**Product:** remote-controlled demolition robot with a hydraulic breaker

**Who needs it**
- Demolition contractors who strip out concrete and brick inside buildings, where excavators don't fit and hand breakers injure people.
- They run the machine themselves and pay for its repairs. A lost shift costs them more than most parts.

**Work**
- Reach at least 3.3 m ahead of the axis it turns on, and ceilings 4.0 m above the floor.
- Strike square on floors, walls and ceilings, and reach round beams and pipes.
- Work all round from one stand.
- Breaker, given: 254 J, 45 l/min at 150 bar; flange 280 x 260 mm with six M12 threads, at 0 and ±115 mm by ±113 mm.
- Other tools up to 200 kg.

**Getting there**
- Pass a clear opening of 900 mm.
- At most 1,300 kg with the breaker, for floors and goods lifts.
- At least 2.5 km/h; ramps of 20°.

**Site**
- 400 V three-phase, 32 A socket (IEC 60309); 15 kW motor.
- Dust, slurry and falling rubble; up to 35 °C.
- Operator up to 50 m away, without a control cable. Stop function to ISO 13849-1, PL d.
- Two people replace worn running gear on site within half a day.

**Business**
- 150 machines a year.
- Sells for about €95,000 with breaker; parts and labour under €55,000.
- We build hydraulic machines and have our own steel fabrication shop. There is no money for press tools, and only one small assembly crew.

# The design

**A long arm on a narrow base**

The brief pulls two ways: a breaker 3.3 m out, on a machine that passes a 900 mm opening. I estimate the breaker with its adapter at 148 kg, centred 0.54 m behind the chisel point, and everything except the arm at 805 kg. A rigid base filling the whole 900 mm would tip about an edge 0.45 m out. The breaker alone gives 148 x (2.76 - 0.45) = 342 kg m against 805 x 0.45 = 362 kg m, before the arm's own weight. So the base has to widen for work.

I use four hinged legs, each with its own cylinder. Lowered, they put the pad centres about 745 mm from the midline and lift the tracks 85 mm off the floor. Sliding legs would need long guides that fill with grit; hinges need only greased pins. With the legs folded, the machine is 774 mm wide over the nose cover's screw heads.

Two arm links and a tilting tool can reach a point at a given angle, but in hardly more than one posture. A beam in the way then stops the work. I take three links, 675, 1,180 and 790 mm between pins, plus tool tilt. Arm 1 comes down to 46°. With the rest level, the point is 165 + 675 cos 46° + 1,180 + 790 + 1,120 = 3,724 mm from the slewing axis.

Only a tower with the arm and its valves slews. If the motor and pump turned too, about 96 kg would sit above the ring, and the 400 V supply would have to pass through a slip ring. With the power pack in the base, three oil ways and a 24 V slip ring are enough, and the tower can turn endlessly.

**Fifteen kilowatts**

The breaker takes 45 l/min x 150 bar / 600 = 11.3 kW of oil power, so I drive tracks, legs, slewing and arm hydraulically too. An 18 cm³ pump at 2,900 rpm gives 52 l/min. At that flow 15 kW covers about 173 bar before losses, so the pump has a power limiter. The motor draws 28 A from the 32 A socket. It lies lengthwise between the tracks, on rubber mounts.

**What each joint must lift**

I take a 200 kg tool as the breaker plus 52 kg at the chisel point, with the arm level. Joint by joint, at 200 bar:

- Arm 1 needs 8.1 kN m. Its 70/40 cylinder pulls 51.8 kN on a 186 mm lever: 9.6 kN m.
- Arm 2 needs 6.5 kN m. The same cylinder pushes 77 kN on at least 122 mm: 9.4 kN m.
- Arm 3 needs 3.2 kN m. A 63/35 cylinder pushes 62.3 kN on at least 83 mm: 5.2 kN m.
- Tool tilt needs 1.4 kN m. I estimate 1.6 kN m at its weakest angle, which is the thinnest margin.

At 250 bar the larger cylinders push 96 kN. A 40 mm pin in double shear, where its ends are tapped M12, sees 96,000 / (2 x 1,144) = 42 MPa, and on two bronze bushes 40 mm long it is 30 MPa. The arm's pins expand in their forks by taper sleeves, so wear goes into bushes the owner can replace.

The slew motor gives 400 N m, and 14 teeth on 84 make that 2.4 kN m; I rate it at 2.0. With the breaker fully out the inertia is about 1,900 kg m², so the tower reaches 36°/s in 0.6 s. A brake on the motor holds it.

Each track motor gives 450 N m on a 137.5 mm pitch radius, so the pair pulls 6.5 kN. A 20° ramp asks for 1,133 x 9.81 x sin 20° = 3.8 kN plus about 1 kN of rolling resistance. The belt's tension cylinder holds 8.8 kN at 70 bar, against 562.5 / 0.1375 x 2 = 8.2 kN from both strands at peak torque in reverse. That needs 65 bar, so the valve's tolerance has to be agreed with its maker.

Each leg cylinder presses 62.3 kN on a 67 mm lever, which gives 8.1 kN at the foot, 515 mm out. Near tipping over a side, two feet share the whole 11.1 kN; over a corner one foot takes more than half of it, which its load-holding valve must bear.

**Making 150 a year**

The cost aim and the ban on press tools settle most processes. The chassis carries the ring, both track units, both leg brackets and the trays. As a weldment it would be dozens of plates to fit, weld and straighten, so I cast it in ductile iron, with one pattern and one core. Casting asks for 1.2° of draft, 8 mm walls, and raised pads, so that whole walls needn't be milled. Under the front of the ring the deck is 23 mm thick, and the walls round the hose windows are 18 mm.

Arms, legs, tower, brackets and track frames are mostly laser-cut S355, bent where needed and welded, with turned bosses at the joints that are bored in line afterwards. A high-strength grade would save some weight, but it costs more and asks more of the welder, and the mass limit leaves room. Only the side plates and webs of arm 3 are S690QL, and the seams between them take a wire of the same strength. At 250 bar they may see about 320 MPa, which would leave S355 a margin of 355 / 320 = 1.1 against yield, and I want 1.5. S690QL gives 690 / 320 = 2.2, and adds no weight far out on the arm. Covers are thermoformed ASA on single-sided tools, so their walls lean. Only the remote's two shells and the control modules' lid are injection-moulded, because they need screw bosses and gasket faces. Pump, motors, valves, ring, swivel and cooler are bought units, and so are the cylinders, made to our lengths.

**Dust, lines and repair**

The tank stands on the left tray and the electrical cabinet on the right. The cabinet is sealed: a blower stirs its air, and a heat sink on its back stands in the cooler fan's draught. I estimate 63 W over 3.2 W/K, a rise of 20 K.

One control module in the base and one on the tower talk by CAN through the slip ring. The stop buttons on machine and remote open a two-channel relay, which drops both motor contactors and the supply of every valve coil.

Hoses for the outer arm loop up beside arm 1 and are clamped there and on arm 2. Those for the breaker end at flat-face couplings, so a burst breaker hose is changed without touching the rest. The grease coupling is smaller, so it can't be crossed with the oil.

Assembly starts with swivel, slew motor and ring on the chassis. The power pack rises from below on its belly plate. Trays, tank, cabinet, rear frame, track units and legs follow, then tower, nose cover, arm and side covers. A track unit comes off whole after its hatch, four M16 screws and its hose unions, and the belt is changed on the floor.

**Check against the brief**

- Reach 3.3 m: met, 3.72 m by the arm's length; the reach limit below must leave the breaker 3.3 m of it. Ceiling 4.0 m: met, about 4.4 m above the tracks' underside, and 85 mm more on the legs.
- Square blows, obstacles, all-round work: met by the three links, tool tilt and endless slewing; the joints' travel adds up to tool angles from -287° to 191°, floor (-90°) and ceiling (90°) included.
- Breaker: flange met. At 45 l/min, 15 kW covers 200 bar before losses, 50 above the breaker's 150; what pump, valves and the arm's 10 mm hoses lose has to be worked out, and the hoses enlarged if it is more. Fully out, I estimate a righting moment about the pad centres of 1.3 times the tipping moment sideways, and about 1.2 times over the rear; to be tested.
- 200 kg tools: by these sums the cylinders lift them, with tool tilt's thin margin to be tested, but fully out that ratio falls to about 1 sideways and below 1 over the rear. Missed at full reach; before release the machine needs a reach limit that stops the arm well short of tipping, with any tool and with the legs down or folded. Whether 200 kg then still gets out to 3.3 m has to be worked out.
- 900 mm opening: met, 774 mm over the solid parts; the breaker's loose hoses bow out to roughly 840 mm.
- 1,300 kg: met by estimate, 985 + 148 = 1,133 kg; to be weighed.
- 2.5 km/h: met, 3.0 km/h. Ramp: enough pull; grip and balance to be tested.
- 32 A socket and 15 kW: met, 28 A for the motor and 0.6 A for the 24 V supply.
- 35 °C: the cabinet should reach 55 °C in outside air, and its supply is rated to 60 °C. But motor and tank warm the air under the covers, so its temperature at the heat sink has to be worked out, as has the oil's with the 5 kW cooler; both to be tested. Dust, slurry and rubble: to be tested.
- 50 m of radio: to be tested. PL d: built from PL d radio units and two channels; to be validated.
- Running gear in half a day: to be tested. A track unit weighs about 90 kg, so a trolley for it must come with the machine; it isn't in the model yet.
- Price, cost and the crew's hours for 150 a year: not worked out; parts and labour must be summed against €55,000 before release. The casting, plain S355, thermoformed covers and bought hydraulics serve them.

Weak spots that remain: several hoses, above all the loops at arm 2's clamp, are laid tighter than their least bend radius and must be rerouted on the first machine before it runs at pressure, or they may burst. The 320 MPa in arm 3 are an estimate, and a stronger grade doesn't make its welds last longer under repeated load, so it gets strain gauges, and its life is to be tested. Nothing yet stops the operator from striking the machine with its own breaker: the reach limit must keep the arm clear of it too, and the manual must warn of it. The model still has the tight hoses, and it lacks the reach limit and the sensors on arm and legs that the limit needs, which have yet to be chosen and wired.

design.py (build123d, millimetres) builds the pieces and their assembly, and ends with product, the parts list, where each made piece names the folder of its shop programs. Part 1 of 6:

FILE: design.py
"""Remote-controlled demolition robot, one-tonne class, with hydraulic breaker and radio remote.

Machine frame: x forward, y to the left, z up from the underside of the tracks.
A link's frame has x along the link and y along its pins.
"""
import math
from collections import defaultdict, namedtuple
from functools import cache

from build123d import *


X, Y, Z = Vector(1, 0, 0), Vector(0, 1, 0), Vector(0, 0, 1)
BOTH = (1, -1)
FOOTED = (Align.CENTER, Align.CENTER, Align.MIN)
PITCH = {3: 0.5, 4: 0.7, 5: 0.8, 6: 1, 8: 1.25, 10: 1.5, 12: 1.75, 16: 2, 24: 3}
TAP_DRILL = {3: 2.5, 4: 3.3, 5: 4.2, 6: 5, 8: 6.8, 10: 8.5, 12: 10.2, 16: 14, 24: 21}
CLEAR = {3: 3.4, 4: 4.5, 5: 5.5, 6: 6.6, 8: 9, 10: 11, 12: 13.5, 16: 17.5}
WASHER_T, NYLON_T = 1.6, 0.8
WASHERS = {"Washer M6": (6.4, 12, WASHER_T), "Washer M8": (8.4, 16, WASHER_T), "Wide washer M10": (10.5, 30, 2.5),
           "Nylon washer M4": (4.3, 9, NYLON_T), "Nylon washer M6": (6.4, 12, WASHER_T)}  # bore, outside, thickness
EDGE_BREAK = 0.3  # on the open edges of arm sides, rockers and belly plates, which are drawn square
WELD_PLAY = 0.4  # a cut hole over the boss that is welded into it

ARM1_ANGLE, ARM2_ANGLE, ARM3_ANGLE, TOOL_ANGLE = 136.5, 36, -64.5, -110
LEG_DROP = 30
# Angles of each link against the one before it, at the two stroke ends of its cylinder
SWING = {"arm 1": (46, 141.5), "arm 2": (-140, -29), "arm 3": (-104, 17), "tool": (-89, 62), "leg": (-LEG_DROP, 88)}
RATED_BAR, BOOSTED_BAR = 200, 250

# Chassis: one casting, open below
CHASSIS_X, CHASSIS_Y, CHASSIS_LOW, DECK = 565, 184, 85, 425
CHASSIS_WALL, DECK_T, PAD_RISE, PAD_T, PAD_LOW, CAST_DRAFT, CAST_STOCK = 8, 10, 4, 24, 125, 1.2, 3
SIDE_PADS = ((-470, 36), (-125, 46), (125, 46), (497, 36))  # place, width; all pads run up to the deck, from where they are fed as they freeze
END_PAD_Y, END_PAD_W, END_BOLT_Z = 85, 44, (235, 320)
# Openings: place along the wall, height of the middle, length, height
END_OPENING, AIR_INLETS, OPENING_R = (0, 279, 76, 108), [(0, z, 116, 28) for z in (146, 186)], 14
SIDE_WINDOWS = {1: [(211, 376, 106, 66), (382, 376, 186, 66)], -1: [(255, 382, 116, 50), (400, 382, 50, 50)]}  # the walls are whole under the rear half of the ring, and stand under its front
DECK_WINDOW, HAND_HOLE = (-430, -70, 260), (458, 536, 200)  # from, to, width
# Under the front of the ring, deck and walls are thicker: they carry the arm's moment round the hose windows
PLINTH_X, PLINTH_TOP, GIRDER_T, GIRDER_LOW = (60, 510), 438, 18, (290, 330)
TRACK_HOSE_WAY = (-346, 170, 76, 60)
BELLY_T, BELLY_SEAM, BELLY_BOLT_Y, TRAY_BOLT_Z = 5, -40, 172, (378, 400)
BELLY_BOLTS = [(x, s * BELLY_BOLT_Y) for x, _ in SIDE_PADS for s in BOTH]

# Slew drive
SLEW_X, RING_SEAT, MOTOR_SEAT, RING_TOP, TOWER_LOW, PILOT_PLAY = 140, 445, 418, 498, 510, 0.1
MODULE, RING_TEETH, PINION_TEETH, PINION_SHIFT, BACKLASH, ROOT_FILLET = 5, 84, 14, 0.3, 0.3, 1.8
PINION_X = SLEW_X + MODULE * (RING_TEETH + PINION_TEETH) / 2
RING_BORE, RING_RACE, RING_OD, GEAR_LOW, GEAR_W = 266, 336, 404, 453, 30
INNER_BOLTS, OUTER_BOLTS = (290, 16, 11.25), (380, 18, 10)  # circle, number, first angle
SWIVEL_D, SWIVEL_BOLTS = 100, (130, 4, 45)
SAE_B_PILOT, SAE_B_BOLTS, SAE_A_PILOT, SAE_A_BOLTS = 101.6, 146, 82.55, 106.4  # SAE J744 two-bolt flanges
SLEW_FLANGE_T, SLEW_SPOT = 14, 179  # the motor hangs under the deck, on a seat that is back-faced through its pilot bore
SPLINES, SPLINE_ROOT, SPLINE_TIP, SPLINE_W = 6, 26, 32, 6  # ISO 14

# Power pack
PACK_Z, MOTOR_FACE, MOTOR_LONG, MOTOR_R, BELL_LONG = 247, -105, 420, 126, 140
MOTOR_FEET = [(MOTOR_FACE - x, s * 108) for x in (89, 89 + 178) for s in BOTH]  # IEC 60072 frame 132M
MOTOR_BUFFERS = [(x, math.copysign(140, y)) for x, y in MOTOR_FEET]
FLANGE_D, FLANGE_SPIGOT, FLANGE_BOLTS, MOTOR_SHAFT, PUMP_SHAFT = 300, 230, (265, 4, 45), 38, 19  # IEC 60072 FF265
BUFFER_D, BUFFER_H, MOTOR_RAIL_T, TERMINAL_BOX = 40, 20, 10, (-290, 452)
AIR_BAFFLE_X, AIR_BAFFLE_T, AIR_BAFFLE_BOLTS = -440, 2, [(-458, s * 144) for s in BOTH]
SUCTION_D, SUCTION_WALL, SUCTION_HOSE_D, SUCTION_HOLE, SUCTION_R = 35, 1.5, 44, 44, 40  # DN32: 1.1 m/s at full flow
SUCTION_AT, SUCTION_PIPE, SUCTION_MOUTH, PUMP_INLET = (-55, 386), (122, 214), 158, Vector(168, 78, PACK_Z)
SUCTION_KNEE = Vector(SUCTION_AT[0], PUMP_INLET.Y, SUCTION_AT[1])
SUCTION_WAY = (SUCTION_KNEE - PUMP_INLET).normalized()

# Tracks
TRACK_Y, TRACK_W, TRACK_PITCH, TRACK_LINKS, SPROCKET_TEETH = 295.5, 180, 72, 33, 12
WHEEL_X = TRACK_PITCH * (TRACK_LINKS - SPROCKET_TEETH) / 4
WHEEL_Z, WHEEL_R, CARCASS_R, WHEEL_T = 170, 128, 153, 20
FRAME_IN, FRAME_OUT, FRAME_T, BEAM_T = 238, 353, 10, 5  # inner faces of the track frame
FRAME_BOLTS = [(s * 125, z) for s in BOTH for z in (158, 208)]
DRIVE_BOLTS, HUB_BOLTS, DRIVE_PORT_ANGLE = (156, 6, 0), (172, 8, 22.5), 50
ROLLER_X, ROLLER_R, ROLLER_W = -15, 50, 108
ROLLER_Z = WHEEL_Z - WHEEL_R + ROLLER_R
HATCH_BOLTS = [(-172, 143), (-172, 220), (158, 183)]
FORK_BACK, FORK_IN, FORK_T, TENSIONER_X, IDLER_HUB = 215, 45, 12, -20, (76, 80)
TENSIONER_LONG, IDLER_BACK, IDLER_SPARE = FORK_BACK - TENSIONER_X, 25, 15  # the idler goes back to free the belt, and on as the belt stretches
TENSIONER_BARREL, TENSIONER_ROD, TENSIONER_PORT, TENSIONER_RISE = 130, 25, 25, 13  # the rod runs between the frame's two front screws
TENSIONER_BORE, TENSION_BAR = 40, 70  # 8.8 kN, against 8.2 kN from the belt at peak torque in reverse
FORK_HALF, FORK_NOSE, AXLE_END, SLIDE_X, SLIDE_T, SLIDE_PLAY = 28, 40, 20, (250, 432), 10, 0.5
YOKE_X, YOKE_T, YOKE_GAP = (148, 222, 345), 6, 5  # back, throat and tips of the plates that tie the outer guide to the inner one
TRACK_RIB_X, TRACK_RIB_Z, TRACK_RIB_W = (-396, -35), (74, 250), 40
BEARINGS = {6204: (20, 28.6, 47, 14), 6205: (25, 33.6, 52, 15)}  # bore, inner ring, outside, width
WHEEL_SEAL_T, BEARING_SUNK, SEAL_TRACKS, SHIELD_GAP = 7, 8, {6204: 28, 6205: 32}, 1  # DIN 3760 seals, each behind the flange of a spacer
AXLE_SPACERS = {6204: (FRAME_OUT - FRAME_IN - ROLLER_W) / 2 + BEARING_SUNK - 0.3, 6205: FORK_IN - IDLER_HUB[1] / 2 + BEARING_SUNK - 0.3}
STRIPES = (222, 268, 314)

# Outriggers: a leg's frame has x from its hinge to its cylinder pin
BRACKET_X, BRACKET_GAP, BRACKET_T, BRACKET_KINK, HINGE_Y, HINGE_Z, SPLAY = 685, 80, 12, 135, 235, 275, 10
BRACKET_TOP, BRACKET_HEAD, FLANGE_T, FLANGE_TOP, WEB_Y = 452, 103, 15, 350, 52
LID_BOLTS = [(s * 85, z) for s in BOTH for z in (277, 352, 427)]
LEG_ANCHOR, LEG_PIN = (-35, 112), 504
ANCHOR_BOSS, ANCHOR_HALF, KEEPER_Y = 44, BRACKET_GAP / 2 + BRACKET_T, 32.5  # a keeper screw through each boss locks the pin to the bracket
LEG_T, LEG_HALF, LEG_TAPER, LEG_FACET, LEG_BACK = 5, 66, 0.04, 24, ((295, 94), (632, 43))
SOLE, SHOE_T, PAD_H, SHOE_X, SHOE_SIZE = -360, 8, 22, 515, (210, 166)
PAD_SLEEVE, PAD_BOLTS = 8, [(sx * 58, sy * 62) for sx in BOTH for sy in BOTH]
LIFT = -SOLE - HINGE_Z
LEG_GUARD_TOP, LEG_GUARD_HALF, LEG_GUARD_LONG, GUARD_T, GUARD_BOLTS = 84, 76, 380, 3, (55, 135)

# Trays, rear frame and covers
TRAY_TOP, TRAY_T, TRAY_ENDS, SKIRT_Y, SKIRT_LEAN = 360, 6, (-572, 518), 381, 3
BAND_T, BAND_FRONT, BAND_TOP, BAND_TAB, BAND_BOLTS = 5, 490, 460, 36, [(x, 382) for x in (-554, 185, 325)]
COVER_LOW, COVER_IN, COVER_REAR, COVER_SEAM, COVER_WALL, NOSE_WALL = 422, 222, -524, 345, 3.4, 3.4
COVER_BOLTS, NOSE_BOLTS = [(x, 437) for x in (-490, -115, 260)], [(375, 400), (465, 400)]
CREST_BOLTS, CREST_SAG, COVER_LUG_T = [(x, 240) for x in (-415, -245)], 0.15, 6  # screws that hold the top of each cover to the grille
COVER_NOTCH = (275, COVER_LOW), (COVER_SEAM, 458)
COVER_HOLE, NOSE_PULL = 11, 30  # room for the covers to grow when warm; the nose slides forward, then lifts past the tower
NOSE_FRONT, NOSE_LOW, NOSE_TOP = 576, 356, 501
# Side cover rows: x, shoulder z, knee y and z, crest outer y, z and inner y
COVER_ROWS = [(-600, 688, 288, 712, 268, 790, 190), (-500, 671, 288, 698, 268, 803, 190), (-400, 654, 288, 683, 266, 780, 190), (-300, 636, 290, 665, 266, 710, 195),
              (-200, 608, 310, 630, 284, 646, 222), (-100, 580, 332, 597, 308, 608, 268), (0, 555, 348, 566, 331, 572, 306), (100, 531, 355, 539, 341, 542, 325),
              (200, 510, 355, 518, 341, 521, 324), (300, 495, 348, 506, 330, 508, 302), (400, 488, 335, 501, 310, 502, 270)]
WELL_FLOOR = 499
FLAP_AXIS, FLAP_ROLL, FLAP_PITCH, FLAP_SIZE, FLAP_T, FLAP_OPEN = (335, 696), 22, 8.5, (235, 62), 4, 110
KNUCKLE_R, LEAF_T, LEAF_BOLTS = 5, 3, [(31, s * 11) for s in BOTH]
PANEL_X, PANEL_T = -526, 5
HOOP_D, HOOP_WALL, HOOP_Y, HOOP_TOP, HOOP_R, HOOP_FOOT_T, HOOP_FOOT_BOLT = 32, 3, 285, 854, 96, 8, 38
COOLER_Z, COOLER_BOLTS, COOLER_PORT_Y, FAN_D, FAN_BOLTS = 600, [(sy * 190, sz * 90) for sy in BOTH for sz in BOTH], 158, 230, (270, 4, 45)
STOP_AT, MAINS_HOLE, MAINS_D, PLUG_AT = (-130, 775), (-40, 785), 17, (-1340, 0, 36 - LIFT)
TIE_MOUNTS = {"right tray": {(-95, -339): 0, (-62, -232): 90}, "left tray": {(390, 148): -90}, "panel": {(-150, 462): 90, (-130, 715): 0, (130, 715): 0},
              "deck": {(-48, -140): 90, (-48, 140): 90}, "tower": {(70, 35): -90, (130, -100): 180, (130, 100): 0}}  # place: turn
HOLDER_T, HOLDER_LUG_T = 5, 12
HOLDER_Z, HOLDER_KINK, HOLDER_END, HOLDER_BOLTS, HOLDER_CLIPS = 765, -820, (-1000, 725), (-567, -605), (-680, -785)
# Two stays brace the rear frame against the deck, and carry the plate that shuts the well behind the tower
STAY_Y, STAY_D, STAY_WALL, STAY_SEAT, STAY_FOOT, STAY_BOLTS = 150, 22, 2.5, DECK + 3, (82, 34, 10), [(50, 0), (70, 0)]
STAY_FEET = [(x, s * y) for x, y in ((-187, STAY_Y), (PANEL_X, 135)) for s in BOTH]
RIB_Z, RIB_W, RIB_T = HOLDER_Z - HOLDER_T - HOLDER_LUG_T, 48, 8
STAY_ENDS = (-165, STAY_SEAT + STAY_FOOT[2]), (-501, RIB_Z)
WELL_X, WELL_T, STAY_TIE_T, WELL_BOLTS = (-186, -20), 4, 6, [(-169, s * y) for y in (60, 170) for s in BOTH]
GRILLE = ((PANEL_X, 812), (-480, 812), (-183, 582))  # the arm and its cylinders slew over it at any lift
GRILLE_HALF, GRILLE_T, GRILLE_BOLTS = 217, 3, [(-508, s * 150) for s in BOTH]
TANK_X, TANK_Y, TANK_TOP, TANK_T, TANK_LIP = (-486, 130), (200, 360), 592, 2, 2.5
TANK_LOW, TANK_STEP, TANK_KINK, TANK_BAFFLE_Y = TRAY_TOP + 3, (-210, 494), (40, 226), 266
TANK_BOLTS = [(x, y) for x in (TANK_X[0] - 17, TANK_X[1] + 17) for y in (245, 305)]
FILTER_AT, FILTER_FLANGE_T, SENSOR_AT, LEAK_OIL_AT = (-420, 305), 8, (-270, 235), (-330, 470)
SIGHT_GLASS_AT, WEIR_SIZE = (332, 535), (90, 52, 30)
DRAIN_Y, DRAIN_SIZE, DRAIN_END = 217, 22, TRAY_ENDS[0] - 3  # its bore is level with the tank's floor, and ends behind the track
PORT_D, PORT_T, PORT_PROUD, PORT_PITCH = 34, 16, 6, 1.5  # ISO 9974 ports M16
BASE_VALVE_AT, BASE_VALVE_BOLTS, BASE_VALVE_HIGH = (337, 321), [(-152, 18), (-76, 18), (158, 0)], 52
CABINET_X, CABINET_Y, CABINET_TOP, CABINET_T = (-518, -188), (-200, -356), 570, 2
GEAR_PLATE_T, DOOR_T, DOOR_FRAME_T, DOOR_GASKET_T = 5, 4, 6, 2.2  # the door stops on washers, with its soft gasket squeezed by 27%
CABINET_BOLTS, DOOR_BOLTS = [(x, -335) for x in (-460, -246)], [(x, 555) for x in (-499, -207)]
DOOR_LOW, DOOR_HINGES, DOOR_SCREWS = 379, (-468, -238), [(x, 543) for x in (-470, -236)]
DOOR_LEAF_BOLTS, SILL_BOLTS = [(s * 17, DOOR_LOW + z) for s in BOTH for z in (14, 36)], [(s * 17, 369) for s in BOTH]
GEAR_Z, GEAR_BOLT = 460, 62  # middle of the switchgear, and its screws above and below
SWITCHGEAR = {"Mains terminals": (-482, 42, 50), "Circuit breaker": (-437, 45, 70), "Contactor": (-368, 90, 70), "Soft starter": (-299, 45, 70),
              "Power supply": (-249, 52, 90), "Safety relay": (-210, 22.5, 85)}  # x, width, depth
ISOLATOR_AT, MAINS_GLAND, MOTOR_GLAND, CONTROL_GROMMET = (-425, -322), (-482, -230), (-299, -230), (-325, 400)
RADIO_AT, EARTH_AT, DOOR_EARTH = (-150, -250), (-370, -334), (-330, 525)
# The cabinet stays sealed against dust: a blower stirs its air, and a heat sink on its back stands in the draught of the cooler's fan
BLOWER_AT, BLOWER_SIZE, BLOWER_BOLTS = (-255, -312), (60, 25), [(s * 24, s * 24) for s in BOTH]
SINK_AT, SINK_SIZE, SINK_BASE, SINK_FINS, SINK_BOLTS = (-360, 518), (230, 92, 36), 6, 10, [(sx * 100, z) for sx in BOTH for z in (-40, 10)]
MOTOR_EARTH, DECK_EARTH, RING_LUG_T = (-230, 30, TERMINAL_BOX[1] - PACK_Z), (-470, 30), 1  # a strap bonds the motor to the chassis, past its rubber mounts
RADIO_BOLTS = [(0, s * 36) for s in BOTH]
BASE_MODULE_AT, OIL_FILTER_AT, ACCUMULATOR_AT = (40, -305), (255, -326), (405, -290)

# Control module
MODULE_SIZE, MODULE_PLATE_T, MODULE_HIGH, MODULE_WALL = (170, 116), 6, 52, 2.5
GASKET_T, GASKET_GAP = 3, 2  # lids and shells stop on their screw bosses, with the gasket squeezed by a third
SEAL_T, SEAL_WAYS, SEAL_BORE, SEAL_SQUEEZE = 8, ((16.5, 10), (-18, 10)), 8, 3
MODULE_EARS, MODULE_LID_BOLTS = [(91, 0), (-91, 42), (-91, -42)], [(sx * 77, sy * 50) for sx in BOTH for sy in BOTH]
BOARD_SIZE, BOARD_X, BOARD_T, BOARD_BOLTS, BOARD_SPACER = (116, 96), 6, 1.6, [(sx * 52, sy * 42) for sx in BOTH for sy in BOTH], 5
VALVE_PINS = [*(f"OUT{k}" for k in range(1, 17)), "+24S", "+24S", "GND", "IN3"]
MAIN_PINS = ["+24V", "CANH", "CANH", "+24F", "IN1", "AUX1", "AUX2", "AUX3", "+24F", "GND", "CANL", "CANL", "GND", "IN2", "+24F", "+24S", "+24F", "+24F"]
PLUG_X, MODULE_PLUGS = -49, ((VALVE_PINS, 3), (MAIN_PINS, -30))  # Micro-Fit 3.0: pins, and y of pin 1

# Tower: x from the slew axis
FLOOR_R, FLOOR_T, CHEEK_T = 295, 10, 15
FLOOR = TOWER_LOW + FLOOR_T
SKIRT_R, SKIRT_T, SKIRT_HIGH, SKIRT_ARC = 286, 3, 175, 132
SHOULDER, LIFT_ANCHOR = (165, 688), (-84, 718)
RING_FLANGE_D, RING_FLANGE_T, RING_KEY_HOLE, MESH_NIPPLE = 424, 15, (polar(INNER_BOLTS[0] / 2, 125), 28), (222, 0)
STUB_D, STUB_LONG, STUB_SUNK, STUB_SCREW = 16, 70, 6, 30
CAGE_D, CAGE_WALL, CAGE_R, CAGE_FRONT, CAGE_Y, RAIL_R, RAIL_Y, POST_X = 22, 2.5, 44, 218, 158, 40, 268, 85
CAGE_REAR, RAIL_REAR, RAIL_FRONT, RAIL_LOW = -205, -75, 228, 738
MESH_T, MESH_HOLE, MESH_PITCH = 2, 10, 16  # perforated guards
CAGE_FEET = [(CAGE_FRONT, CAGE_Y), (CAGE_REAR, CAGE_Y), (POST_X, RAIL_Y)]
ROOF, ROOF_T = ((-215, 858), (-95, 912), (240, 860)), 3  # underside
LAMP_AT, LAMP_SIZE = (296, 212), 86  # along the front slope of the roof, and across
TOWER_MODULE_AT, TOWER_MODULE_TURN = (126, -192, 639), -25
VALVE_BRACKET_T, VALVE_RIB_T, VALVE_RIB_X = 10, 8, (-80, 104)
VALVE_Y, VALVE_BOLTS = -130, [(sx * 38, z) for sx in BOTH for z in (715, 815)]
GREASER_AT, TAB_BOLTS = (5, 238), [(80, s * 13) for s in BOTH]
SWIVEL_HEAD, TAB_PLAY = (24, 38), 1  # front and half width of the spindle's head, which floats in the fork that turns it

# Arm: pin places in each link's frame
ARM1, ARM2, ARM3 = 675, 1180, 790
LUG, HORN = (-53, -120), (760, 118)
LIFT_EYE, BELLY = (223, -17), (460, -91)
CREST, HEEL, ROCKER_PIVOT = (-8, 126), (156, -133), (686, 0)
ARM3_BOX = (120, 640)  # from, to
ROCKER_EYE, ROCKER_TIP, ROCKER_TIE, TIE_D, PUSH_LINK = (196, 0), (274, -72), (224, -46), 28, 200
HOLDER_PIN, LOCK_PIN = (128, 174), (64, 87)
INNER_HALF, INNER_T, OUTER_IN, OUTER_T, WEB_T = 56, 10, 62, 8, 6  # arms 1 and 3 lie between the plates of arm 2
HUB_LONG, SHORT_HUB, EYE_W, PIN_HALF, HOLDER_HALF = 120, 84, 50, 80, 98
ANCHOR_IN = EYE_W / 2 + 1  # inner faces of the bosses beside the eye of a leg cylinder
BOSS_OD, BUSH = {40: 68, 35: 60, 30: 50}, {40: (50, 40), 35: (45, 30)}  # ISO 4379 bush: outside, length
PIN_PLAY, BUSH_PRESS, CAP_T, CAP_LIP = 0.08, 0.05, 6, 16
WIPER_T, THRUST_T, NIPPLE_D = 4, 1.5, 6
PIN_SHORT, TAPER_LONG, TAPER_DROP, SLEEVE_LONG, SLEEVE_PROUD, SLEEVE_PRESS = 3, 12, 2.5, 14, 1, 0.03  # expanding pins
SHIELD_X, SHIELD_BOLT, BULKHEAD_X, COUPLER_AT = 805, 60, 715, ((108, 8), (108, -40))
ARM1_CLAMP, ARM2_CLAMP, CLAMP_PAD = 430, 330, 15
ADAPTER_IN, ADAPTER_T, TOOL_FACE, TOOL_AXIS, TOOL_PLATE = 81, 12, 272, 75, (280, 260)
LOCK_BLOCK, LOCK_BLOCK_T, LOCK_SLOT = (-34, 33, 29), 25, (-2, 4)  # rear, front and half height, and the ends of its slot, from the pin
LOCK_D, LOCK_PLAY, LOCK_GRIP, COTTER_D, COTTER_HOLE = 25, 0.4, 2 * (ADAPTER_IN + LOCK_BLOCK_T), 4, 4.5
COTTER_AT, DRAW_SCREW, JAW_FLARE = LOCK_GRIP + COTTER_HOLE / 2, 40, 4
TOOL_BOLTS = [(x, s * 113) for x in (-115, 0, 115) for s in BOTH]
BREAKER_LONG, CHISEL_D, CHISEL_OUT, CHISEL_STROKE = 648, 50, 200, 20

# Cylinders: bore, rod, barrel outside, pin, closed length, stroke
Ram = namedtuple("Ram", "bore rod od pin closed stroke")
RAMS = {"Boom": Ram(70, 40, 82, 40, 546, 370), "Dipper": Ram(63, 35, 75, 35, 553, 356), "Tilt": Ram(50, 30, 60, 35, 530, 335), "Leg": Ram(63, 35, 73, 30, 394, 203)}
PISTON_AT, PISTON_LONG = 48, 24
TILT_GUARD_TOP, TILT_GUARD_HALF, ROD_GUARD_TOP, ROD_GUARD_BOLTS = 74, 61, 63, [(-38, s * 16) for s in BOTH]
GUARD_LUGS = {"Leg": [(Z, [(x, 0, LEG_GUARD_TOP - GUARD_T) for x in GUARD_BOLTS])], "Tilt": [(Y * s, [(136, s * (TILT_GUARD_HALF - GUARD_T), t * 14) for t in BOTH]) for s in BOTH]}

# Hose clamps: stacks of twin jaws that part through their two bores
JAW_SIZE, JAW_WAY, CLAMP_BOLTS, CLAMP_PLATE_T = (20, 72), 10, [(0, s * 27) for s in BOTH], 3
JAWS = {"Small jaw": (9, (12, 12)), "Large jaw": (11, (8, 16))}  # height, hoses
ARM_STACK, LEG_STACK, TRACK_STACK = [("Large jaw", 1), ("Small jaw", 1), ("Small jaw", 1), ("Large jaw", -1)], [("Small jaw", 1)] * 2, [("Small jaw", 1)]  # jaw, way round
CEILING_CLAMP, DECK_CLAMP, BELLY_CLAMPS = (-30, -118), (-452, -80), [(-60, s * 125) for s in BOTH]

# Hoses by their outside diameter: bore, and the nut and length of an ISO 8434-1 union with its crimped hose end
# They are compact two-wire hoses, SAE 100R19, for 280 bar; least bend radius 45 up to DN5, 50 for DN6, 65 for DN10 and 90 for DN12
HoseSize = namedtuple("HoseSize", "bore nut long")
HOSES = {8: HoseSize(4, 14, 36), 10: HoseSize(5, 14, 40), 12: HoseSize(6, 17, 45), 16: HoseSize(10, 22, 54), 19: HoseSize(12, 27, 62)}
# Hose unions of each unit, in its own frame: the hose's diameter, its way out and its seat
BASE_SECTIONS, BASE_ROWS, ARM_SECTIONS, ARM_ROWS = range(-37, 132, 28), (12, 40), (-42, -14, 14, 42, 74), (637, 671)
# Units that pass a bore in the deck take their unions afterwards, in ISO 9974 ports
STUDS, STUD_LONG, STUD_COLLAR = {10: 12, 12: 14, 19: 22}, 12, 3  # hose: thread
PORTS = {"Swivel housing": [(d, Vector(polar(1, angle)), (*polar(SWIVEL_D / 2 - 4, angle), -78)) for d, angle in ((19, -30), (19, 165), (10, -90))],
         "Slew motor": [(12, Y, (s * 16, 22, -126)) for s in BOTH]}
UNIONS = {
    **{f"Hose union {d}": [(d, Z, (0, 0, STUD_COLLAR))] for d in STUDS},
    "Leak oil union": [(12, Z, (0, 0, STUD_COLLAR))],
    "Pump": [(19, Vector(0.35, -0.93, 0.1).normalized(), (172, 22, 86)), *((10, X, (185, s * 14, -82)) for s in (-1, 1)), (12, Vector(-0.6, -0.2, 0.8).normalized(), (32, -4, 64))],
    "Pressure filter": [(19, -Y, (x, -48, 25)) for x in (0, 40, -40)],
    "Base valve block": [*((12, -Y, (x, -45, z)) for x in BASE_SECTIONS for z in BASE_ROWS), *((19, -Y, (x, -45, 26)) for x in (-116, -154)),
                         *((10, -Y, (-85, -45, z)) for z in BASE_ROWS), (10, -Y, (-61, -45, 26))],
    "Swivel spindle": [*((19, -X, (-28, 22, FLOOR + z - RING_SEAT)) for z in (59, 21)), (10, -X, (-28, -12, FLOOR + 40 - RING_SEAT))],
    "Track motor": [(12, -Z.rotate(Axis.Y, -DRIVE_PORT_ANGLE), (6, s * 14, -40)) for s in BOTH],
    "Track tensioner": [(10, Z, (TENSIONER_PORT, 0, 16))],
    "Accumulator": [(10, Y, (s * 20, 14, 16)) for s in BOTH],
    "Oil cooler": [(19, -Z, (s * COOLER_PORT_Y, y, 0)) for s, y in ((1, 50), (1, 0), (-1, -35))],
    "Return filter": [(19, -Y, (0, -33, 28))],
    "Arm valve block": [*((16 if x == ARM_SECTIONS[-1] else 12, Y, (x, 0, z)) for x in ARM_SECTIONS for z in ARM_ROWS), *((19, -X, (-32, -53, z)) for z in (562, 604)), (10, -X, (-32, -83, 583))],
    "Grease pump": [(8, X, (38, -12, 50))],
    "Quick coupler": [(16, -Z, (0, 0, -20)), (19, Z, (0, 0, 108))],
    "Grease coupler": [(8, -Z, (0, 0, -20)), (12, Z, (0, 0, 80))],
    "Breaker": [*((19, -X, (-70, s * 86, 92)) for s in BOTH), (12, -X, (-83, 44, 44))],
    "Boom barrel": [(12, Y, (x, 22, RAMS["Boom"].od / 2 + 13)) for x in (306, 334)],
    "Dipper barrel": [(12, -X, (315, RAMS["Dipper"].od / 2 + 16, s * 14)) for s in BOTH],
    **{kind + " barrel": [(12, -X, (107, s * y, RAMS[kind].od / 2 + 17)) for s in BOTH] for kind, y in (("Leg", 18), ("Tilt", 18))},
}

# Remote: x along it, y away from the operator
REMOTE_AT, REMOTE_TURN = (1130, -560), 158
REMOTE_PLAN = [(-182, -45, 30), (-140, -88, 40), (140, -88, 40), (182, -45, 30), (182, 42, 30), (145, 72, 30), (78, 72, 12), (62, 102, 20), (-62, 102, 20), (-78, 72, 12), (-145, 72, 30), (-182, 42, 30)]
REMOTE_SPLIT, REMOTE_TOP, CONSOLE_TOP, REMOTE_WALL, REMOTE_DRAFT, STICK_X = 52, 86, 96, 3, 2, 122
REMOTE_FILLET = REMOTE_WALL / 2  # in the inside corners of both shells
REMOTE_BOLTS = [(sx * 148, y) for sx in BOTH for y in (-55, 48)]
REMOTE_BOARD, REMOTE_BOARD_Y, REMOTE_BOARD_Z, REMOTE_BOARD_BOLTS = (120, 70), 35, 12, [(sx * 54, sy * 29) for sx in BOTH for sy in BOTH]
DISPLAY_Y, REMOTE_STOP, REMOTE_SWITCH, REMOTE_KNOBS, SUPPORT_X = 20, (-33, -54), (10, -55), [(22, -31), (45, -31), (45, -56)], 60
STICK_PANEL = [(70, -70, 5), (132, -70, 20), (164, -37, 12), (164, 33, 12), (138, 54, 12), (70, 54, 5)]
STICK_Y, PANEL_SUNK, TRANSMITTER_AT, VENT_AT, VENT_HOLE = -5, 0.6, (-105, -5), (0, 28), 12.2
BATTERY, BAY_AT, BAY_LID, BAY_LID_T, BAY_SEAT, CONTACT_Y = (38, 72, 20), (108, -5), (48, 106), 2, 4.5, 20
BAY_PLAY, BAY_LID_PLAY, BAY_R = 0.8, 1.8, 3  # the lid lies clear of the fillet round its seat
BAY_BOLTS, BAY_TOP = [(0, s * 47) for s in BOTH], BAY_SEAT + BATTERY[2] + 1
REMOTE_SOCKETS = {"battery": ((-20, -28), ["VBAT", "NTC", "GND"]), "transmitter": ((-38, -28), ["ON", "GND"]),
                  "left stick": ((-48, 2), ["+3V3", "LX", "LY", "LA", "LB", "GND"]), "right stick": ((48, 2), ["+3V3", "RX", "RY", "RA", "RB", "GND"]),
                  "display": ((0, -6), ["+3V3", "DC", "CS", "SCK", "MISO", "KEYS", "MOSI", "GND"]), **{f"knob {k}": ((16 * k - 10, -28), ["+3V3", f"KNOB{k}", "GND"]) for k in (1, 2, 3)},
                  "switch": ((-48, -16), ["FUSED", "ON"])}
SUPPORT_D, SUPPORT_WALL, SUPPORT_BOLTS, SUPPORT_HIGH, SUPPORT_R = 12, 3, (22, 44), 240, 100
WAIST_T, WAIST_TOP, YOKE_Z, HOOK_X, HOOK_SPLAY = 3, 150, 345, 16, 23  # the hooks lie 220 apart on the shoulders
POSTS = {"Lower post": (20, 1.5, 108, 260), "Upper post": (16, 2, 130, 385)}  # tube, wall, from, to; the upper one draws out by 100


# ---------------------------------------------------------------- sketches and features
def polar(radius, angle):
    return radius * math.cos(math.radians(angle)), radius * math.sin(math.radians(angle))


def circle_of(pitch_d, count, first=0, centre=(0, 0)):
    return [tuple(c + p for c, p in zip(centre, polar(pitch_d / 2, first + 360 * k / count))) for k in range(count)]


def on(point, up=Z, x=None):
    """The place at a point whose z points along up."""
    up = Vector(up).normalized()
    x = Vector(x or (Y if abs(up.X) > 0.9 else X))
    return Plane(origin=Vector(point), x_dir=x - up * up.dot(x), z_dir=up).location


def contour(*discs):
    """The face that a band encloses, led anticlockwise round discs (x, y, r); a negative r is a hollow."""
    lines = []
    for (ax, ay, ar), (bx, by, br) in zip(discs, discs[1:] + discs[:1]):
        way = math.atan2(by - ay, bx - ax) - math.asin((br - ar) / math.hypot(bx - ax, by - ay))
        out = Vector(math.sin(way), -math.cos(way))
        lines.append((Vector(ax, ay) + out * ar, Vector(bx, by) + out * br))
    edges = []
    for (a, b), (c, _) in zip(lines, lines[1:] + lines[:1]):
        edges.append(Edge.make_line(a, b))
        if (c - b).length > 1e-6:
            edges.append(Edge.make_tangent_arc(b, b - a, c))
    return Face(Wire(edges))


def eased(points, radii, closed=True):
    """A wire through points, each corner rounded by its radius."""
    points, ends, edges = [Vector(p) for p in points], [], []
    for k, (p, r) in enumerate(zip(points, radii)):
        a, b = (points[k - 1] - p).normalized(), (points[(k + 1) % len(points)] - p).normalized()
        back = r / math.tan(math.radians(a.get_angle(b)) / 2) if r else 0
        ends.append((p + a * back, p + b * back, -a))
    for k, (start, end, way) in enumerate(ends):
        if radii[k]:
            edges.append(Edge.make_tangent_arc(start, way, end))
        if (closed or k + 1 < len(ends)) and (ends[(k + 1) % len(ends)][0] - end).length > 1e-6:
            edges.append(Edge.make_line(end, ends[(k + 1) % len(ends)][0]))
    return Wire(edges)


def outline(*corners):
    """A face from corners (x, y) or (x, y, radius)."""
    if sum(a[0] * b[1] - a[1] * b[0] for a, b in zip(corners, corners[1:] + corners[:1])) < 0:
        corners = corners[::-1]
    return Face(eased([c[:2] for c in corners], [c[2] if len(c) > 2 else 0 for c in corners]))


def oblong(x0, x1, y0, y1, r=0):
    return outline((x0, y0, r), (x1, y0, r), (x1, y1, r), (x0, y1, r))


def symmetric(*half):
    """Corners on the side x > 0, followed by their mirror images."""
    return [*half, *((-c[0], *c[1:]) for c in reversed(half))]


def discs(d, *centres):
    return [Pos(*c) * Face(Wire.make_circle(d / 2)) for c in centres]


def seats(pin, *centres):
    """Cut holes for the welded bosses of a pin."""
    return discs(BOSS_OD[pin] + WELD_PLAY, *centres)


def opening(at, z, long, high):
    return oblong(at - long / 2, at + long / 2, z - high / 2, z + high / 2, OPENING_R)


def plate(face, thick, *openings):
    with BuildPart() as part:
        with BuildSketch():
            add(face)
            for opening in openings:
                add(opening, mode=Mode.SUBTRACT)
        extrude(amount=thick)
    return part.part


def turned(*section):
    """A piece revolved about z from its half section (r, z)."""
    with BuildPart() as part:
        with BuildSketch(Plane.XZ):
            add(outline(*section))
        revolve(axis=Axis.Z)
    return part.part


def sleeve(od, bore, long, edge=0.8):
    a, b = bore / 2, od / 2
    return turned((a + edge, 0), (b - edge, 0), (b, edge), (b, long - edge), (b - edge, long), (a + edge, long), (a, long - edge), (a, edge))


def block(x0, x1, y0, y1, z0, z1, r=0, mode=Mode.ADD):
    """Feature: a block between limits, its upright edges rounded."""
    extrude(Pos(0, 0, min(z0, z1)) * oblong(x0, x1, y0, y1, r), abs(z1 - z0), dir=Z, mode=mode)


def post(d, long, way, *starts, mode=Mode.ADD):
    """Feature: cylinders that run from each start along way."""
    add([Solid.make_cylinder(d / 2, long, Plane(on(p, way))) for p in starts], mode=mode)


def bore(d, deep, way, *mouths):
    post(d, deep, way, *mouths, mode=Mode.SUBTRACT)


def tapped(d, deep, way, *mouths):
    """Feature: blind threads, drilled three pitches deeper."""
    bore(d, deep, way, *mouths)
    bore(TAP_DRILL[d], deep + 3 * PITCH[d], way, *mouths)


def hexagon(flats, long, way, *starts, mode=Mode.ADD):
    extrude([on(p, way) * outline(*circle_of(flats / math.cos(math.pi / 6), 6)) for p in starts], long, dir=way, mode=mode)


def unions(piece):
    """Feature: the hose unions of a piece, each with the nut and the ferrule of its hose end."""
    for d, way, p in UNIONS[piece]:
        _, nut, long = HOSES[d]
        post(d, long + STUD_COLLAR, way, Vector(p) - way * STUD_COLLAR)
        hexagon(nut, 0.14 * long + STUD_COLLAR, way, Vector(p) - way * STUD_COLLAR)
        hexagon(nut, 0.28 * long, way, Vector(p) + way * 0.2 * long)
        post(d + 4, 0.46 * long, way, Vector(p) + way * 0.54 * long)


def ports(piece):
    """Feature: the spot-faced, tapped ports of a piece."""
    for d, way, p in PORTS[piece]:
        bore(1.2 * HOSES[d].nut, 10, way, p)
        bore(STUDS[d], STUD_LONG + 2, -way, p)


def nipple_section(low):
    """Cone grease nipple, DIN 71412."""
    return [(0, low), (NIPPLE_D / 2, low), (NIPPLE_D / 2, 3), (2.2, 5), (3.25, 7), (2, 10), (0, 10)]


def splines(play=0):
    """The corners of a straight-sided spline, a tooth on +x."""
    half = (SPLINE_W - play) / 2
    root, tip = (math.sqrt((d / 2) ** 2 - half ** 2) for d in (SPLINE_ROOT - 1, SPLINE_TIP + 0.4 - 8 * play))
    return [tuple(Vector(p).rotate(Axis.Z, 360 * k / SPLINES))[:2] for k in range(SPLINES) for p in ((root, -half), (tip, -half), (tip, half), (root, half))]


def folded(thick, radius, inside, *facets):
    """Feature: a bent sheet. Facets are the flats of one skin, with corners (x, y, z) or (x, y, z, radius), each joined to an earlier one
    along a common edge, where it is bent. The metal lies on that side of the first facet where the point inside is."""
    corners = [[Vector(c[:3]) for c in facet] for facet in facets]
    faces = [Face(eased(points, [c[3] if len(c) > 3 else 0 for c in facet])) for points, facet in zip(corners, facets)]
    normal = faces[0].normal_at()
    inward, bends = [normal if normal.dot(Vector(inside) - corners[0][0]) > 0 else -normal], []
    flats = list(faces)
    for k in range(1, len(faces)):
        parent, (a, b) = next((j, common) for j in range(k) if len(common := [p for p in corners[k] if any((p - q).length < 1e-4 for q in corners[j])]) == 2)
        along, middle = (b - a).normalized(), (a + b) / 2
        ways = [w if faces[j].is_inside(middle + (w := faces[j].normal_at().cross(along)) * 0.5) else -w for j in (parent, k)]
        angle = 180 - ways[0].get_angle(ways[1])
        axis = ways[1].cross(ways[0]).normalized()
        inward.append(inward[parent].rotate(Axis((0, 0, 0), axis), angle))
        reach = radius + thick if inward[parent].dot(ways[1]) > 0 else -radius
        back, spans = abs(reach) * math.tan(math.radians(angle / 2)), []
        for j, way in zip((parent, k), ways):
            p, q = a - along * 3 * back, b + along * 3 * back
            flats[j] = flats[j].cut(Face(Wire.make_polygon([p - way, q - way, q + way * back, p + way * back]))).faces().sort_by(SortBy.AREA)[-1]
            ends = [(Vector(v) - a).dot(along) for v in flats[j].vertices() if abs((Vector(v) - a).dot(way) - back) < 1e-4]
            spans.append((min(ends), max(ends)))
        p, q = (a + ways[0] * back + along * s for s in (max(s[0] for s in spans), min(s[1] for s in spans)))
        edge = Face(Wire.make_polygon([p, q, q + inward[parent] * thick, p + inward[parent] * thick]))
        bends.append(Solid.revolve(edge, angle, Axis(p + inward[parent] * reach, axis)))
    for solid in [Solid.extrude(flat, way * thick) for flat, way in zip(flats, inward)] + bends:
        add(solid)


def channel(x0, x1, *section):
    """The facets of a bent section (y, z) that runs along x."""
    return [[(x0, *a), (x1, *a), (x1, *b), (x0, *b)] for a, b in zip(section, section[1:])]


def bent_tube(d, wall, path):
    with BuildPart() as part:
        with BuildSketch(Plane(origin=path @ 0, z_dir=path % 0)):
            Circle(d / 2)
            Circle(d / 2 - wall, mode=Mode.SUBTRACT)
        sweep(path=path)
    return part.part


def other_hand(piece):
    with BuildPart() as part:
        add(piece)
        mirror(about=Plane.XZ, mode=Mode.REPLACE)
    return part.part


def gear(teeth, shift):
    """Involute spur gear, 20 degrees, a tooth on +x."""
    pitch_r, slope = MODULE * teeth / 2, math.radians(20)
    base, root, tip = pitch_r * math.cos(slope), pitch_r + MODULE * (shift - 1.25), pitch_r + MODULE * (shift + 1)
    involute = lambda r: math.tan(a := math.acos(min(base / r, 1))) - a
    half = lambda r: math.degrees((MODULE * (math.pi / 2 + 2 * shift * math.tan(slope)) - BACKLASH) / (2 * pitch_r) + involute(pitch_r) - involute(r))
    low, edges = max(base, root), []
    for k in range(teeth):
        at = lambda r, side, k=k: polar(r, 360 * k / teeth + side * half(r))
        edges += [Edge.make_three_point_arc(at(low, side), at((low + tip) / 2, side), at(tip, side)) for side in BOTH] + [Edge.make_line(at(tip, -1), at(tip, 1))]
        flare = 1.06 if root < low else 1
        gap = [at(low, 1), at(root, flare), at(root, -flare, k + 1), at(low, -1, k + 1)]
        edges += eased(gap, [0, ROOT_FILLET, ROOT_FILLET, 0], False).edges() if root < low else [Edge.make_line(*gap[1:3])]
    face = Face(Wire(edges))
    return face if face.normal_at().Z > 0 else -face


# ---------------------------------------------------------------- chassis
def drafted(xs, ys, z0, z1, r, draft=CAST_DRAFT):
    """A block that narrows upward."""
    (x0, x1), (y0, y1), lean = sorted(xs), sorted(ys), (z1 - z0) * math.tan(math.radians(draft))
    return Solid.make_loft([Pos(0, 0, z) * oblong(x0 + g, x1 - g, y0 + g, y1 - g, r).outer_wire() for z, g in ((z0, 0), (z1, lean))], True)


def cone(d, x, z0, z1, draft=3):
    return Solid.make_cone(d / 2, d / 2 - (z1 - z0) * math.tan(math.radians(draft)), z1 - z0, Plane(origin=(x, 0, z0)))


def about(middle, wide):
    return middle - wide / 2, middle + wide / 2


@cache
def chassis_forms(stock=CAST_STOCK):
    """The outside of the chassis as cast, with stock on its pads, seats and lower rim, and the room inside it."""
    x, y, low, ceiling = CHASSIS_X - PAD_RISE, CHASSIS_Y - PAD_RISE, CHASSIS_LOW - stock, DECK - DECK_T
    lean = lambda top: (top - low) * math.tan(math.radians(CAST_DRAFT))
    with BuildPart() as room:
        add(drafted(about(0, 2 * (x - CHASSIS_WALL)), about(0, 2 * (y - CHASSIS_WALL)), low, ceiling, 24))
        fillet(room.edges().group_by(Axis.Z)[-1], 4)
        ribs = [drafted(about(at, wide - 14), (s * (CHASSIS_Y - PAD_T + 2), s * (y + 20)), low, DECK, 6, -CAST_DRAFT) for at, wide in SIDE_PADS for s in BOTH]
        ribs += [drafted((s * (CHASSIS_X - PAD_T + 4), s * (x + 20)), about(t * END_PAD_Y, END_PAD_W - 14), low, DECK, 6, -CAST_DRAFT) for s in BOTH for t in BOTH]
        add(ribs, mode=Mode.SUBTRACT, clean=False)
        (x0, _), (x1, _), (toe, knee) = *SIDE_PADS[2:], GIRDER_LOW
        girder = [(y - lean(toe) - CHASSIS_WALL + 1, toe), (y - lean(knee) - GIRDER_T, knee), (y - lean(DECK) - GIRDER_T, DECK), (y, DECK)]
        extrude([Plane.YZ.offset(x0) * outline(*[(s * a, z) for a, z in girder]) for s in BOTH], x1 - x0, dir=X, mode=Mode.SUBTRACT, clean=False)
    with BuildPart() as casting:
        add(drafted((-x, x), (-y, y), low, DECK, 32))
        fillet(casting.edges().group_by(Axis.Z)[-1], 4)
        pads = [drafted(about(at, wide), (s * (y - 20), s * (CHASSIS_Y + 2 + lean(DECK))), low, DECK, 4) for at, wide in SIDE_PADS for s in BOTH]
        pads += [drafted((s * (x - 20), s * (CHASSIS_X + 2 + lean(DECK))), about(t * END_PAD_Y, END_PAD_W), low, DECK, 4) for s in BOTH for t in BOTH]
        seats = [cone(RING_RACE - 10, SLEW_X, DECK, RING_SEAT + stock) - cone(RING_BORE - 20, SLEW_X, DECK, RING_SEAT + stock, -3),
                 cone(SWIVEL_D + 56, SLEW_X, DECK, RING_SEAT + stock), drafted(PLINTH_X, about(0, 2 * (y - 12)), DECK, PLINTH_TOP, 30, 10)]
        seats += [drafted((a, a + STAY_FOOT[0]), about(b, STAY_FOOT[1]), DECK, STAY_SEAT + stock, 4, 3) for a, b in STAY_FEET]
        for part in pads + seats:
            add(part, clean=False)
        openings = [cone(SWIVEL_D - 10, at, ceiling - 1, RING_SEAT + stock + 1, -3) for at in (SLEW_X, PINION_X)]
        add(openings + [drafted((x0, x1), about(0, wide), ceiling - 1, PLINTH_TOP + 1, 30, -3) for x0, x1, wide in (DECK_WINDOW, HAND_HOLE)], mode=Mode.SUBTRACT, clean=False)
    return casting.part, room.part

@cache
def make_chassis():
    outside, room = chassis_forms()
    with BuildPart() as chassis:
        add(outside, clean=False)
        add(room, mode=Mode.SUBTRACT, clean=False)
        block(*about(0, 2 * CHASSIS_X + 40), *about(0, 2 * CHASSIS_Y + 40), CHASSIS_LOW, RING_SEAT + CAST_STOCK, mode=Mode.INTERSECT)
        with BuildSketch(Plane.XY.offset(RING_SEAT)), Locations((SLEW_X, 0)):  # the seats are faced, but for the spigot that centres the ring
            Circle(RING_RACE / 2)
            Circle((RING_BORE - PILOT_PLAY) / 2, mode=Mode.SUBTRACT)
            Circle(SWIVEL_D)
        extrude(amount=CAST_STOCK, mode=Mode.SUBTRACT)
        with BuildSketch(Plane.XY.offset(PAD_LOW)):  # the pads are faced
            Rectangle(2 * CHASSIS_X + 40, 2 * CHASSIS_Y + 40)
            Rectangle(2 * CHASSIS_X, 2 * CHASSIS_Y, mode=Mode.SUBTRACT)
        extrude(amount=DECK, mode=Mode.SUBTRACT)
        bore(SLEW_SPOT, DECK_T, -Z, (PINION_X, 0, MOTOR_SEAT))
        for x, y in STAY_FEET:
            block(x - 1, x + STAY_FOOT[0] + 1, *about(y, STAY_FOOT[1] + 2), STAY_SEAT, RING_SEAT, mode=Mode.SUBTRACT)
        bore(SWIVEL_D + 0.5, 40, -Z, (SLEW_X, 0, RING_SEAT))
        bore(SAE_B_PILOT + PILOT_PLAY, 40, -Z, (PINION_X, 0, RING_SEAT))
        tapped(12, 34, -Z, *[(*p, RING_SEAT) for p in circle_of(*INNER_BOLTS, (SLEW_X, 0))], *[(PINION_X, s * SAE_B_BOLTS / 2, RING_SEAT) for s in BOTH])
        bore(10, 34, -Z, *[(*p, RING_SEAT) for p in circle_of(*SWIVEL_BOLTS, (SLEW_X, 0))])
        for s in BOTH:
            bore(16, 40, Y * -s, *[(x, s * CHASSIS_Y, z) for x, z in FRAME_BOLTS])
            tapped(8, 16, Y * -s, *[(x, s * CHASSIS_Y, z) for x, _ in SIDE_PADS for z in TRAY_BOLT_Z])
            tapped(8, 16, Z, *[(x, s * BELLY_BOLT_Y, CHASSIS_LOW) for x, _ in SIDE_PADS])
            bore(16, 40, X * -s, *[(s * CHASSIS_X, t * END_PAD_Y, z) for t in BOTH for z in END_BOLT_Z])
            extrude([Plane.YZ.offset(s * CHASSIS_X) * opening(*way) for way in [END_OPENING] + AIR_INLETS * (s < 0)], 30, dir=X * -s, mode=Mode.SUBTRACT)
            extrude([Plane.XZ.offset(-s * CHASSIS_Y) * opening(*way) for way in SIDE_WINDOWS[s] + [TRACK_HOSE_WAY]], 30, dir=Y * -s, mode=Mode.SUBTRACT)
        bore(SUCTION_HOLE, 30, -Y, (SUCTION_AT[0], CHASSIS_Y, SUCTION_AT[1]))
        bore(6, DECK_T, -Z, *raised(around(CEILING_CLAMP, CLAMP_BOLTS) + around(DECK_CLAMP, CLAMP_BOLTS) + [DECK_EARTH], DECK))
        bore(8, STAY_SEAT - DECK + DECK_T, -Z, *raised(stay_bolts(), STAY_SEAT))
        bore(5, DECK_T, -Z, *raised(TIE_MOUNTS["deck"], DECK))
    return chassis.part


@cache
def make_belly_plate():
    face = outline((5 - CHASSIS_X, -CHASSIS_Y, 30), (BELLY_SEAM - 1, -CHASSIS_Y, 3), (BELLY_SEAM - 1, CHASSIS_Y, 3), (5 - CHASSIS_X, CHASSIS_Y, 30))
    drains = [oblong(*about(x, 24), -80, 80, 11) for x in (-520, -310, -255, -125)]
    return plate(face, BELLY_T, discs(CLEAR[8], *BELLY_BOLTS[:4], *MOTOR_BUFFERS), discs(6, *AIR_BAFFLE_BOLTS), *drains, *[discs(CLEAR[6], *around(at, CLAMP_BOLTS)) for at in BELLY_CLAMPS])


@cache
def make_belly_hatch():  # opens the bay of pump, swivel and slew motor
    face = outline((BELLY_SEAM + 1, -CHASSIS_Y, 3), (CHASSIS_X - 5, -CHASSIS_Y, 30), (CHASSIS_X - 5, CHASSIS_Y, 30), (BELLY_SEAM + 1, CHASSIS_Y, 3))
    return plate(face, BELLY_T, discs(CLEAR[8], *BELLY_BOLTS[4:]), discs(30, (60, 0), (400, 0)))


@cache
def make_air_baffle():  # parts the motor's fresh air from its exhaust
    x, half = AIR_BAFFLE_X, 156
    wall = symmetric((half, CHASSIS_LOW), (half, CHASSIS_LOW + 12), (half + 12, CHASSIS_LOW + 24, 4), (half + 5, DECK - DECK_T - 4, 6))
    with BuildPart() as baffle:
        folded(AIR_BAFFLE_T, 3, (-CHASSIS_X, 0, DECK), [(x, *c) for c in wall], [(x, half, CHASSIS_LOW), (x, -half, CHASSIS_LOW), (x - 30, -half, CHASSIS_LOW, 4), (x - 30, half, CHASSIS_LOW, 4)])
        bore(2 * MOTOR_R + 10, AIR_BAFFLE_T, -X, (x, 0, PACK_Z))
        bore(CLEAR[6], AIR_BAFFLE_T, Z, *raised(AIR_BAFFLE_BOLTS, CHASSIS_LOW))
    return baffle.part


def skirt_y(z):
    """The outer face of a side band, on which the covers lie."""
    return SKIRT_Y - (z - TRAY_TOP + TRAY_T) * math.tan(math.radians(SKIRT_LEAN))


def tray(side, notches, holes):
    """A shelf with a flange for the chassis; it reaches out to the side band."""
    (x0, x1), low, top = TRAY_ENDS, TRAY_TOP - TRAY_T, 414
    inner, outer = side * CHASSIS_Y, side * (SKIRT_Y - BAND_T - 1)
    with BuildPart() as part:
        folded(TRAY_T, 10, (0, 0, DECK), [(x1, inner, low), (x0, inner, low), (x0, outer, low), (x1, outer, low, 12)], [(x0, inner, low), (x1, inner, low), (x1, inner, top, 6), (x0, inner, top, 6)])
        for a, b in notches:
            block(a, b, side * (CHASSIS_Y - 10), side * (CHASSIS_Y + 22), low, DECK, 4, Mode.SUBTRACT)
        bore(CLEAR[8], TRAY_T, Y * side, *[(x, inner, z) for x, _ in SIDE_PADS for z in TRAY_BOLT_Z])
        bore(CLEAR[8], TRAY_T, Z, *[(HOOP_X, side * (HOOP_Y + s * HOOP_FOOT_BOLT), low) for s in BOTH])
        for d, spots in holes:
            bore(d, TRAY_T, Z, *[(*p, low) for p in spots])
    return part.part


@cache
def make_band_tab():
    """Origin: its thread; x points up."""
    cos, sin = polar(1, SKIRT_LEAN)
    foot = (TRAY_TOP - BAND_BOLTS[0][1] + (BAND_T + TRAY_T) * sin) / cos
    return plate(outline((foot, -BAND_TAB / 2), (14, -BAND_TAB / 2, 6), (14, BAND_TAB / 2, 6), (foot, BAND_TAB / 2)), TRAY_T, discs(8, (0, 0)))


@cache
def make_side_band():
    x0, low = TRAY_ENDS[0], TRAY_TOP - TRAY_T
    sloped = lambda *spots: [(x, (z - low) / math.cos(math.radians(SKIRT_LEAN)), *r) for x, z, *r in spots]
    face = outline(*sloped((x0, low, 4), (BAND_FRONT, low, 4), (BAND_FRONT, 420, 6), (COVER_SEAM + 10, BAND_TOP, 6), (x0 + 46, BAND_TOP, 6), (x0, 398, 6)))
    return plate(face, BAND_T, discs(CLEAR[8], *sloped(*BAND_BOLTS)), discs(6, *sloped(*COVER_BOLTS, *NOSE_BOLTS)))


def skirt_way(side):
    y, z = polar(1, SKIRT_LEAN)
    return Vector(0, side * y, z)


def around(centre, spots):
    return [(centre[0] + x, centre[1] + y) for x, y in spots]


def stay_bolts():
    return [p for foot in STAY_FEET for p in around(foot, STAY_BOLTS)]


HOOP_X = PANEL_X - PANEL_T - HOOP_D / 2
FOOT_BOLTS = [(s * 52, 0) for s in BOTH]  # feet of the pressure filter, the accumulator and the grease pump


@cache
def make_left_tray():
    with BuildPart() as part:
        add(tray(1, [about(SUCTION_AT[0], 56), (160, 479)], [(6, TANK_BOLTS), (8, around(BASE_VALVE_AT, BASE_VALVE_BOLTS))]))
        bore(5, TRAY_T, Y, *[(x, CHASSIS_Y, z) for z, x in TIE_MOUNTS["left tray"]])
    return part.part


@cache
def make_right_tray():
    return tray(-1, [(190, 450)], [(6, CABINET_BOLTS + around(OIL_FILTER_AT, FOOT_BOLTS) + around(ACCUMULATOR_AT, FOOT_BOLTS)), (5, [*around(BASE_MODULE_AT, MODULE_EARS), *TIE_MOUNTS["right tray"]]),
                                   (4, around(RADIO_AT, RADIO_BOLTS)), (CLEAR[6], [EARTH_AT])])


# ---------------------------------------------------------------- power pack
@cache
def make_rubber_buffer():
    with BuildPart() as buffer:
        post(BUFFER_D, BUFFER_H, Z, (0, 0, 0))
        bore(8, 9.5, Z, (0, 0, 0), (0, 0, BUFFER_H - 9.5))
    return buffer.part


@cache
def make_motor_rail():
    feet, buffers = ([(0, y) for _, y in spots[:2]] for spots in (MOTOR_FEET, MOTOR_BUFFERS))
    return plate(contour(*[(*p, BUFFER_D / 2) for p in buffers]), MOTOR_RAIL_T, discs(10, *feet), discs(CLEAR[8], *buffers))


@cache
def make_motor():
    """Origin: the middle of the flange's face."""
    foot = CHASSIS_LOW + BUFFER_H + MOTOR_RAIL_T - PACK_Z
    with BuildPart() as motor:
        with BuildSketch(Plane.YZ.offset(-40)):
            Circle(MOTOR_R - 16)
            with PolarLocations(MOTOR_R - 12, 24, 7.5):
                Rectangle(24, 5)
        extrude(amount=-270)
        post(2 * MOTOR_R, 110, X, (-MOTOR_LONG, 0, 0))
        fillet(motor.edges().group_by(Axis.X)[0], 25)
        post(190, 40, -X, (0, 0, 0))
        post(FLANGE_D, 16, -X, (0, 0, 0))
        post(FLANGE_SPIGOT - 0.1, 4, X, (0, 0, 0))
        block(*about(TERMINAL_BOX[0] - MOTOR_FACE, 120), -60, 60, 95, TERMINAL_BOX[1] - PACK_Z, 10)
        for x, y in MOTOR_FEET:
            block(x - MOTOR_FACE - 22, x - MOTOR_FACE + 22, y * 0.4, y * 1.2, foot, foot + 10)
            block(x - MOTOR_FACE - 22, x - MOTOR_FACE + 22, y * 0.4, y * 0.8, foot, foot + 80)
            bore(12, 10, Z, (x - MOTOR_FACE, y, foot))
        bore(6, 12, -Z, MOTOR_EARTH)  # outer earth screw
        bore(14.5, 16, -X, *[(0, *p) for p in circle_of(*FLANGE_BOLTS)])
        bore(MOTOR_SHAFT + 0.1, 380, -X, (4, 0, 0))
        bore(121, 221, -X, (-69.5, 0, 0))
    return motor.part


@cache
def make_motor_rotor():
    with BuildPart() as rotor:
        post(MOTOR_SHAFT, 450, -X, (80, 0, 0))
        post(120, 220, -X, (-70, 0, 0))
        block(25, 75, -5, 5, 0, MOTOR_SHAFT / 2 + 3)  # key, DIN 6885
    return rotor.part


@cache
def make_jaw_coupling():
    with BuildPart() as coupling:
        post(66, 108, X, (22, 0, 0))
        post(80, 44, X, (68, 0, 0))
        bore(MOTOR_SHAFT, 58, X, (22, 0, 0))
        block(22, 80, -5, 5, 0, MOTOR_SHAFT / 2 + 3.3, mode=Mode.SUBTRACT)
        bore(PUMP_SHAFT, 30, X, (100, 0, 0))
        block(100, 130, -3, 3, 0, PUMP_SHAFT / 2 + 2.8, mode=Mode.SUBTRACT)
    return coupling.part


@cache
def make_bell_housing():
    with BuildPart() as bell:
        with BuildSketch():
            add(outline((0, FLANGE_SPIGOT / 2), (0, FLANGE_D / 2), (14, FLANGE_D / 2), (14, 119), (BELL_LONG, 72), (BELL_LONG, SAE_A_PILOT / 2),
                        (BELL_LONG - 18, SAE_A_PILOT / 2), (BELL_LONG - 18, 70), (6, FLANGE_SPIGOT / 2)))
        revolve(axis=Axis.X)
        bore(CLEAR[12], 14, X, *[(0, *p) for p in circle_of(*FLANGE_BOLTS)])
        bore(10, 18, -X, *[(BELL_LONG, s * SAE_A_BOLTS / 2, 0) for s in BOTH])
    return bell.part


@cache
def make_pump():
    with BuildPart() as pump:
        extrude(Plane.YZ * contour((SAE_A_BOLTS / 2, 0, 13), (0, 0, 48), (-SAE_A_BOLTS / 2, 0, 13), (0, 0, 48)), 12, dir=X)
        extrude(Plane.YZ.offset(12) * oblong(-42, 42, -60, 60, 25), 125, dir=X)
        extrude(Plane.YZ.offset(137) * oblong(-43, 43, -66, 66, 12), 50, dir=X)
        block(100, 185, -30, 30, -100, -60, 5)  # load-sensing regulator
        post(SAE_A_PILOT - 0.05, 6, -X, (0, 0, 0))
        inlet = PUMP_INLET - Vector(MOTOR_FACE + BELL_LONG, 0, PACK_Z)
        post(SUCTION_HOSE_D + 2, 50, -SUCTION_WAY, inlet)  # suction elbow with its hose tail
        post(SUCTION_HOSE_D - 2, 42, -Y, inlet - SUCTION_WAY * 27)
        post(SUCTION_D, 40, SUCTION_WAY, inlet)
        bore(SUCTION_D - 2 * SUCTION_WALL, 80, SUCTION_WAY, inlet - SUCTION_WAY * 40)
        (_, way, seat), (_, leak_way, leak_seat) = UNIONS["Pump"][::3]
        post(32, 32, -way, seat)  # pressure elbow
        post(26, 30, -Z, Vector(seat) - way * 17)
        post(22, 16, -leak_way, leak_seat)
        unions("Pump")
        bore(CLEAR[10], 12, X, *[(0, s * SAE_A_BOLTS / 2, 0) for s in BOTH])
        bore(PUMP_SHAFT + 0.1, 150, X, (-6, 0, 0))
        bore(67, 61, X, (59.5, 0, 0))
    return pump.part


@cache
def make_pump_rotor():
    with BuildPart() as rotor:
        post(PUMP_SHAFT, 180, X, (-40, 0, 0))
        post(66, 60, X, (60, 0, 0))
        block(-38, -12, -3, 3, 0, PUMP_SHAFT / 2 + 2.5)
    return rotor.part


# ---------------------------------------------------------------- slew drive
def ball_track(play=0):
    return Solid.make_torus(RING_RACE / 2, 10 + play, Plane.XY.offset(32))


@cache
def make_slew_inner_ring():
    with BuildPart() as ring:
        add(sleeve(RING_RACE - 2, RING_BORE, 48))
        add(ball_track())
        bore(CLEAR[12], 48, Z, *circle_of(*INNER_BOLTS))
    return ring.part
